We need a 250 mL glass measuring cylinder for teaching and routine labs, about 20,000 a year. People fill it, read it, carry it across the room and pour into a beaker. The number they read must be what comes out: ±2 mL at 20 °C, Class B to ASTM E1272. They want 2 mL steps from 20 mL or lower up to 250 mL, with lines at least 1.5 mm apart and some help in getting the eye level. Most hold it in the right hand, facing the scale, and pour to the left. Leave room for at least 50 mL above the top line, so that a full one can be carried.

It has to go on shelves with 350 mm of clear height, stand within a 110 mm circle and weigh under 300 g empty. Benches are crowded, so it should stay up when leaned 15° any way, empty or full, and not roll away if it does go over. It gets ethanol, bleach, dilute acids and the 121 °C autoclave. A 30 mm bottle brush has to reach the bottom, and whoever is scrubbing may hold the base and push sideways at the mouth with 20 N.

We're a laboratory glass shop. We don't draw our own glass stock, and there's room for only one new set of moulds. Skilled flame work is fine, but keep it to a few simple operations per piece.

---

## What the brief fixes

The vessel must hold 300 mL: 250 mL measured and 50 mL spare. Three demands pull on its bore.

- **Height.** Under a 350 mm shelf, with about 17 mm lost to the foot and floor and a few more to the spout, 330 mm is left. 300,000 mm³ / 330 mm = 909 mm², a bore of 34 mm at least.
- **Line spacing.** 2,000 mm³ / 1.5 mm = 1,333 mm², a bore of 41 mm at most.
- **Cleaning.** The 30 mm brush passes any bore in that range.

I take 37 mm. Its area is 1,075 mm², so 2 mL rises 1.86 mm and the 240 mL scale is 223 mm long. The overall height is 317 mm.

The load cases are a 15° lean, empty and full, and 20 N sideways at the mouth with the foot held.

## A constant bore, and a foot that can be pressed

Evenly spaced lines need a constant bore. A wide, stable foot needs a shape that no tube has.

| Layout | Result |
|---|---|
| Whole vessel pressed in one mould | The plunger needs draft. At 3° the bore would widen by 23 mm over the scale, so the line spacing would change all the way up. Rejected. |
| Closed tube in a push-on plastic foot | No fusing, but a 20 g foot of the same width, with the guard ring above it, leaves the centre of mass near 164 mm. It tips at about 14° empty, short of the 15° asked, and the joint traps liquid. Rejected. |
| Drawn tube fused to a pressed glass foot | Constant bore, a heavy base and one continuous piece of glass. It costs a flame seal and a second anneal. Chosen. |

## Wall thickness: between the scale pan and the brush

The wall is 2 mm, so the tube is 41 mm outside. At 3 mm the tube alone would weigh about 250 g, and with the foot the product would pass 300 g.

The push bends the tube most at the seal, 298 mm below the rim: 20 N × 298 mm / 2,279 mm³ = 2.6 MPa. Allowing half as much again at the fillet gives 3.9 MPa, against the 7 MPa usually allowed for this glass. A 1 mm wall would see 5.4 MPa, or 8 MPa at the fillet.

## Staying upright

The foot is a hexagon, 85 mm across flats and 94 mm across its rounded corners. A round foot would let a fallen cylinder roll. This one must climb nearly 5 mm to pass a corner.

A 0.8 mm bevel under the edge puts the tipping line 41.7 mm from the axis at a flat, which is the worst direction. The tube, about 165 g, is centred near 168 mm, the foot, about 90 g, near 8 mm and the guard ring, about 20 g, at 289 mm. The centre of mass is therefore at about 124 mm empty and 128 mm full.

- Empty: atan(41.7 / 124) = about 19°.
- Full: atan(41.7 / 128) = about 18°.

The underside is hollow, 74 mm across and 11 mm deep. Filled solid, it would add about 60 g and break the mass limit. Only the border outside the hollow touches the bench. It is ground flat, so the foot doesn't rock, and grit under the middle doesn't lift it.

## The floor and the seal

The floor is pressed with the foot, 5.5 to 6.5 mm thick, with a 2.5 mm inside corner that a brush can clean. Above the dome the foot narrows to a collar that ends in the tube's own section, 41 mm outside and 37 mm inside, 19 mm above the bench.

The two are butted wall to wall. Equal walls soften together, the flame reaches the joint above the dome, and there is no socket to hold air or liquid.

## Rim and spout

The mouth flares to 44 mm and ends in a 3 mm round bead, which stiffens it against chipping. Over 72° the rim is drawn out into a spout 4.5 mm beyond the bead and 2.5 mm lower. Its lip thins to 1.6 mm so that the stream breaks off cleanly. The spout sits 90° to the reader's left when they face the scale.

## A ring to take the fall

Empty, the cylinder tips from a steady push of only 2.7 N × 41.7 / 317 = 0.36 N at the rim. With a bare tube the mouth would strike the bench, and broken glass cuts. So a silicone ring, 66 mm across and 8 mm thick, sits 285 mm above the bench, between the scale and the spout.

The worst fall is towards the spout, over a corner of the foot 47.2 mm from the axis. A line from that corner across the ring's top edge is still 32.0 mm from the axis at the height of the lip, which reaches 26.5 mm. The ring therefore lands first, with about 5 mm left for it to squash. Under 56 mm across, it would let the lip land first.

The ring is cut from sheet, 39 mm inside and 65 mm outside, so it needs no mould. Its stretch holds it on the 41 mm tube. To pass the spout it has to stretch by about a sixth.

## A scale that is right on every piece

Drawn tube comes with a bore of 37 ± 0.5 mm. On a fixed scale that is an error of 250 mL × 2 × 0.5 / 37 = 6.8 mL, more than three times the tolerance. Even a bore held to ± 0.1 mm would cost 1.4 mL, most of the tolerance.

So each fused blank is wetted, drained, dosed with 10 and 250 mL of water at 20 °C and marked. It is then printed with the nearest of 13 screens, 217 to 229 mm long, centred between the marks. Dosing a wetted blank allows for the film left in pouring. Screens 1 mm apart leave at most about 0.3 mL.

There are 121 lines, 0.3 mm wide, from 10 to 250 mL. The first 10 mL carry none, because the floor is not a plain cylinder. On a nominal bore the lowest line is 25.8 mm above the bench and the highest 249.0 mm.

Every 20 mL, starting at 10 mL, the line is a ring round 332° of the tube. When its front and back fall together, the eye is level. Medium lines stand halfway between the rings and short lines fill the rest. All are fired enamel on an uncut wall, since an engraved groove would be a place for a crack to start. The numerals and the Class B inscription go on the same screens. The model doesn't have them yet: the size and place of the numerals, the wording of the inscription and the maker's mark have still to be settled.

## Material and process

Tube and foot must be the same glass, or the seal would crack on cooling. Borosilicate 3.3 expands 3.3 × 10⁻⁶ per K, about a third of soda-lime glass. A surface chilled by 100 K sees at worst 64,000 × 3.3 × 10⁻⁶ × 100 / 0.8 = 26 MPa. Soda-lime would see about 80 MPa. Even 26 MPa is well above the 7 MPa allowed for lasting loads, so the cylinder has to cool slowly after the autoclave.

| Piece | Material | Process | What it asks of the shape |
|---|---|---|---|
| Tube | Borosilicate 3.3 | Bought drawn, cracked off square, beaded on the glass lathe, spouted by hand | Even wall; a small, symmetric spout made from the glass already there |
| Foot | Borosilicate 3.3 | Gob pressed between die and plunger; border ground after fusing | 5° draft, round edges, fairly even thickness, no undercut |
| Guard ring | Silicone rubber | Bought, cut from 8 mm sheet | A flat ring with square edges |

At 20,000 a year one set of press tools is well used. The drawn tube, the enamel and the guard ring are bought. There are no fasteners, glue or gaskets.

## Order of assembly

1. Press and anneal the foot.
2. Cut the tube, bead the rim and draw the spout.
3. Chuck both on one axis, soften the ends and butt them, with the mouth open so that air can leave.
4. Anneal the whole, check it for strain, and grind the border square to the bore.
5. Dose, mark, print and fire the scale.
6. Check by weighing the water delivered.
7. Stretch the guard ring over the mouth, spout side first, and slide it down until its underside is 285 mm above the bench.

## Check against the brief

| Target | Verdict |
|---|---|
| ±2 mL delivered, Class B | Missed until the numerals and inscription are drawn. Delivery is to be tested by weighing; estimated error under 1 mL |
| 2 mL steps from 20 mL or lower | Met: from 10 mL |
| Lines 1.5 mm apart | Met: 1.86 mm between centres, and 1.81 mm at the widest bore, which still leaves 1.5 mm clear between lines |
| Help with eye level | Met: 13 rings |
| Pour to the left, scale in view | Met |
| 50 mL above the top line | Met: about 70 mL to the spout lip, 62 mL at the narrowest bore |
| 350 mm shelf, 110 mm circle | Met: 317 mm and 94 mm |
| Under 300 g | Met: 276 g; the other 24 g are left for tube drawn thick in the wall |
| 15° lean | Met: about 19° empty and 18° full |
| Doesn't roll away | Met by the hexagon |
| 30 mm brush | Met: 36.5 mm at the narrowest bore |
| 20 N at the mouth | Met by calculation at the seal; the seal's quality and local bending at the rim and spout are to be tested |
| Chemicals and 121 °C | Met by the glass, if it cools slowly; the life of the enamel and the guard ring in ethanol, bleach, acids and the autoclave is to be tested. Hydrofluoric acid and hot strong alkali attack the glass |
| No drawing, one set of moulds | Met |
| Few flame operations | Met: rim, spout and seal |

Before release the guard ring has to be proved by tipping cylinders over on a bench, empty and full. The sum shows that it lands before the spout, but not how far it squashes or whether the glass survives. Fitting it must also be shown not to chip the lip.

Weak spots I accept:
- The 1.6 mm spout lip is the easiest place to chip.
- Every blank has to be dosed and matched to a screen.
- The film left behind, about 0.5 mL of water, will differ with other liquids.

design.py (build123d, millimetres) builds the pieces and their assembly, and ends with product, the parts list, where each made piece names the folder of its shop programs. Its other words: bodies: what moves as one, the first standing still; joins: how the copies of a body hold; order: each copy with the way it comes from, and how far; carries: the load of its use; yearly: how many are made in a year; spec: the ratings, loads, sizes and flows of such a product.

FILE: design.py
"""Glass graduated cylinder, 250 mL, Class B, to deliver: a tube fused to a pressed hexagonal foot, with a guard ring."""
import math

from build123d import *
from build123d.topology import SkipClean


GLASS = "borosilicate glass 3.3"
HEIGHT = 317

# Tube
TUBE_D, WALL = 41, 2
TUBE_R = TUBE_D / 2
BORE_R = TUBE_R - WALL
SEAL_Z = 19  # the tube's open end is butt-fused to the foot's collar, wall to wall

# Rim and spout
RIM_D, BEAD_R = 44, 1.5
FLARE, FLARE_R = 30, 4  # lean of the rim from upright, and its bend
NECK_Z = HEIGHT - 14  # the mouth is worked hot above this
SPOUT_AT = 145  # degrees from +x, over a corner of the foot
SPOUT_ARC = 72  # degrees of rim that are drawn out
SPOUT_REACH, SPOUT_DROOP = 4.5, 2.5
SPOUT_FLARE, SPOUT_BEND = 50, 10  # its trough runs out into the wall at the neck
LIP_R = 0.8  # the bead thins to this pouring edge as it is drawn out

# Guard ring: cut from silicone sheet, it lands before the spout if the cylinder falls
GUARD_D, GUARD_H = 66, 8  # as stretched on the tube; cut 65 outside and 39 inside
GUARD_Z = 285  # its underside, above the scale
GUARD_GRIP = 0.025  # drawn this far into the tube's wall, to stand for its squeeze

# Graduation: fired enamel that stands on the uncut wall, since glass would crack from a groove
FIRST_ML, FULL_ML, STEP_ML = 10, 250, 2
MARKS = range(FIRST_ML, FULL_ML + 1, STEP_ML)
RINGS = MARKS[::10]
SCALE_AT = SPOUT_AT + 90
LINE_W = 0.3
ENAMEL_T = 0.04
MENISCUS_ML, FILM_ML = 0.9, 0.5  # water above the level that is read, and left behind in pouring
LINES = {  # degrees from the middle of the scale, start and end: mL
    (-250, 82): RINGS,  # open to the right of the numerals
    (-37, 37): MARKS[5::10],  # medium lines
    (-26, 26): [ml for ml in MARKS if ml % 10],  # short lines
}

# Foot
FOOT_AF, FOOT_T = 85, 6.5
CORNER_R, EDGE_R = 12, 2
DRAFT = 5
BEVEL = 0.8  # lower edge, on top of which the press tools part
DOME_R, DOME_CURVE, BLEND_R = 35, 30, 3
SHOULDER_R, SHOULDER_Z = 23.5, 15.5  # top of the dome
COLLAR_BLEND = WALL  # between shoulder and collar
FLOOR_Z, COVE_R = 16.5, 2.5  # the vessel's floor, and its inside corner
KICK_R, KICK_H = 12, 1  # raised middle of the floor
HOLLOW_R = 37  # the border outside this is ground flat
HOLLOW_TOP_R, HOLLOW_H, HOLLOW_BLEND = 18, 11, 15  # roof of the hollow underside

# Handling
GRIP_Z, LIFT = 160, 100
GRAMS = 276
EMPTY_N, FULL_N = (round(g * 0.00981, 1) for g in (GRAMS, GRAMS + FULL_ML))


def radial(angle):
    """The upright plane through the axis at this angle from +x."""
    return Plane.XZ.rotated((0, 0, angle))


def lip_points(spout=0):
    """Outer knee, the bead's start, tip and end, and inner knee, as (r, z). spout runs from 0 (plain rim) to 1."""
    lean = math.radians(FLARE + spout * (SPOUT_FLARE - FLARE))
    bead = BEAD_R + spout * (LIP_R - BEAD_R)
    r, z = RIM_D / 2 - bead + spout * SPOUT_REACH, HEIGHT - bead - spout * SPOUT_DROOP
    dr, dz = bead * math.cos(lean), bead * math.sin(lean)
    outer, tip, inner = (r + dr, z - dz), (r + dz, z + dr), (r - dr, z + dz)
    knees = [(wall, end[1] - (end[0] - wall) / math.tan(lean)) for wall, end in ((TUBE_R, outer), (BORE_R, inner))]
    return knees[0], outer, tip, inner, knees[1]


def lip_section(angle, spout=0):
    outer_knee, outer, tip, inner, inner_knee = lip_points(spout)
    bend = FLARE_R + spout * (SPOUT_BEND - FLARE_R)
    with BuildSketch(radial(angle)) as section:
        with BuildLine():
            Line((BORE_R, NECK_Z), (TUBE_R, NECK_Z))
            FilletPolyline((TUBE_R, NECK_Z), outer_knee, outer, radius=bend)
            ThreePointArc(outer, tip, inner)
            FilletPolyline(inner, inner_knee, (BORE_R, NECK_Z), radius=bend)
        make_face()
    return section.sketch.face()


def collar_root(z):
    """How much the draft thickens each side of the collar at this height."""
    return (SEAL_Z - z) * math.tan(math.radians(DRAFT))


def well():
    """What the liquid fills within the foot's collar."""
    with BuildPart() as body:
        with BuildSketch(Plane.XZ):
            with BuildLine():
                kick = TangentArc((0, FLOOR_Z + KICK_H), (KICK_R, FLOOR_Z), tangent=(1, 0))
                FilletPolyline(kick @ 1, (BORE_R - collar_root(FLOOR_Z), FLOOR_Z), (BORE_R, SEAL_Z), radius=COVE_R)
                Polyline((BORE_R, SEAL_Z), (0, SEAL_Z), kick @ 0)
            make_face()
        revolve(axis=Axis.Z)
    return body.part


def levels(volumes):
    """Heights from which a tube of nominal bore delivers these mL. Each blank's own are found with dosed water."""
    below_seal = well().volume
    return [SEAL_Z + (1000 * (ml + FILM_ML - MENISCUS_ML) - below_seal) / (math.pi * BORE_R**2) for ml in volumes]


def band(inner, outer, bottom, top, arc):
    """Part of a ring; arc is its start and end, in degrees from the middle of the scale."""
    with BuildPart() as body:
        with BuildSketch(radial(SCALE_AT + arc[0])):
            with Locations((inner, bottom)):
                Rectangle(outer - inner, top - bottom, align=Align.MIN)
        revolve(axis=Axis.Z, revolution_arc=arc[1] - arc[0])
    return body.part


def make_tube():
    with BuildPart() as tube:
        # Beaded rim, drawn out into the spout
        start, end = SPOUT_AT - SPOUT_ARC / 2, SPOUT_AT + SPOUT_ARC / 2
        revolve(lip_section(end), Axis.Z, 360 - SPOUT_ARC)
        sections = [lip_section(start + SPOUT_ARC * k / 8, math.sin(math.pi * k / 8) ** 2) for k in range(9)]
        sweep(sections, Edge.make_circle(TUBE_R, Plane.XY.offset(NECK_Z), start, end), multisection=True)
        with SkipClean():
            # Wall, one face from each end of a line to the next
            ends = sorted(angle for arc in LINES for angle in arc)
            for arc in zip(ends, [*ends[1:], ends[0] + 360]):
                add(band(BORE_R, TUBE_R, SEAL_Z, NECK_Z, arc))
            # Graduation
            for arc, volumes in LINES.items():
                line = band(TUBE_R, TUBE_R + ENAMEL_T, -LINE_W / 2, LINE_W / 2, arc)
                with Locations([(0, 0, z) for z in levels(volumes)]):
                    add(line)
    return tube.part


def make_foot(stock=0):
    """stock: glass left under the border, to be ground off."""
    with BuildPart() as foot:
        # Hexagonal plate
        with BuildSketch(Plane.XY.offset(BEVEL)) as outline:
            RegularPolygon(FOOT_AF / 2, 6, major_radius=False, rotation=SPOUT_AT)
            fillet(outline.vertices(), CORNER_R)
        extrude(amount=FOOT_T - BEVEL, taper=DRAFT)
        fillet(foot.edges().group_by(Axis.Z)[-1], EDGE_R)
        extrude(foot.faces().sort_by(Axis.Z)[0], amount=BEVEL + stock, taper=45)
        # Dome, rising to a collar of the tube's own section
        with BuildSketch(Plane.XZ):
            with BuildLine():
                dome = RadiusArc((DOME_R, FOOT_T), (SHOULDER_R, SHOULDER_Z), -DOME_CURVE)
                FilletPolyline(dome @ 1, (TUBE_R + collar_root(SHOULDER_Z), SHOULDER_Z), (TUBE_R, SEAL_Z), radius=COLLAR_BLEND)
                Polyline((TUBE_R, SEAL_Z), (0, SEAL_Z), (0, FOOT_T), dome @ 0)
            make_face()
        revolve(axis=Axis.Z)
        fillet(foot.edges().filter_by(GeomType.CIRCLE).filter_by(lambda e: round(e.radius, 3) in (DOME_R, SHOULDER_R)), BLEND_R)
        add(well(), mode=Mode.SUBTRACT)
        # Hollow underside
        with BuildSketch(Plane.XZ):
            with BuildLine():
                FilletPolyline((HOLLOW_R, 0), (HOLLOW_TOP_R, HOLLOW_H), (0, HOLLOW_H), radius=HOLLOW_BLEND)
                Polyline((0, HOLLOW_H), (0, -BEVEL), (HOLLOW_R + BEVEL, -BEVEL), (HOLLOW_R, 0))
            make_face()
        revolve(axis=Axis.Z, mode=Mode.SUBTRACT)
    return foot.part


def make_guard():
    """The guard ring as it sits, stretched on the tube."""
    with BuildPart() as guard:
        with BuildSketch(Plane.XY.offset(GUARD_Z)):
            Circle(GUARD_D / 2)
            Circle(TUBE_R - GUARD_GRIP, mode=Mode.SUBTRACT)
        extrude(amount=GUARD_H)
    return guard.part


if __name__ == "__main__":
    assembly = Compound(children=[
        Location() * make_foot(),  # Foot-1
        Location() * make_tube(),  # Tube-1
        Location() * make_guard(),  # Guard-1
    ])

BY_HAND = {"mate": "bench", "grip": "Tube-1", "at": [TUBE_R, 0, GRIP_Z], "by": ["weight"], "source": "worked"}
product = {
    "name": "Graduated cylinder 250 mL",
    "yearly": 20000,
    "pieces": {
        "Foot": {"folder": "foot", "material": GLASS, "finish": "clear"},
        "Tube": {"folder": "tube", "material": GLASS, "finish": "clear"},
        "Guard": {"folder": "guard", "material": "silicone rubber", "finish": "white"},
    },
    "bodies": {"cylinder": ["Foot-1", "Tube-1", "Guard-1"]},
    # Both ends are softened in the flame on a twin-spindle lathe and butted, the mouth open.
    # The fused whole is then annealed, ground, calibrated and printed.
    # Last, the guard ring is stretched over the mouth and slid down the plain wall.
    "joins": [["Tube-1", "Foot-1", "weld"], ["Guard-1", "Tube-1", "press"]],
    "order": [
        {"put": ["Foot-1"]},
        {"put": ["Tube-1"], "from": [0, 0, 1], "travel": 20},
        {"put": ["Guard-1"], "from": [0, 0, 1], "travel": NECK_Z - GUARD_Z - GUARD_H},
    ],
    "carries": [{"on": ["Foot-1"], "newtons": round(FULL_N - EMPTY_N, 1)}],  # water up to the top ring
    "spec": {
        "size": [None, None, HEIGHT],
        "grams": GRAMS,
        "mates": [],  # the mouth is plain: no joint, thread or stopper
        "wetted": ["Tube-1", "Foot-1"],
        "meets": ["water", "ethanol", "bleach", "autoclave"],
        "range_c": [5, 121],
        "acts": [
            {"act": "lift", **BY_HAND, "from": 0, "to": LIFT, "curve": [[0, 0], [1, EMPTY_N], [LIFT, EMPTY_N]]},
            {"act": "set down", **BY_HAND, "from": LIFT, "to": 0, "curve": [[LIFT, -EMPTY_N], [1, -EMPTY_N], [0, 0]]},
            {"act": "lift full", **BY_HAND, "by": ["weight", "liquid"], "from": 0, "to": LIFT,
             "curve": [[0, 0], [1, FULL_N], [LIFT, FULL_N]]},
            # Degrees from upright against N mm at the grip. Water runs from 72 and is half gone at 84.
            {"act": "pour", **BY_HAND, "mate": "beaker", "by": ["weight", "liquid"], "from": 0, "to": 115,
             "curve": [[0, 0], [30, 80], [60, 140], [72, 150], [80, 180], [84, 165], [90, 100], [115, 90]]},
            {"act": "invert to drain", **BY_HAND, "mate": "drying peg", "from": 0, "to": 180,
             "curve": [[0, 0], [45, 70], [90, 100], [135, 70], [180, 0]]},
        ],
    },
}
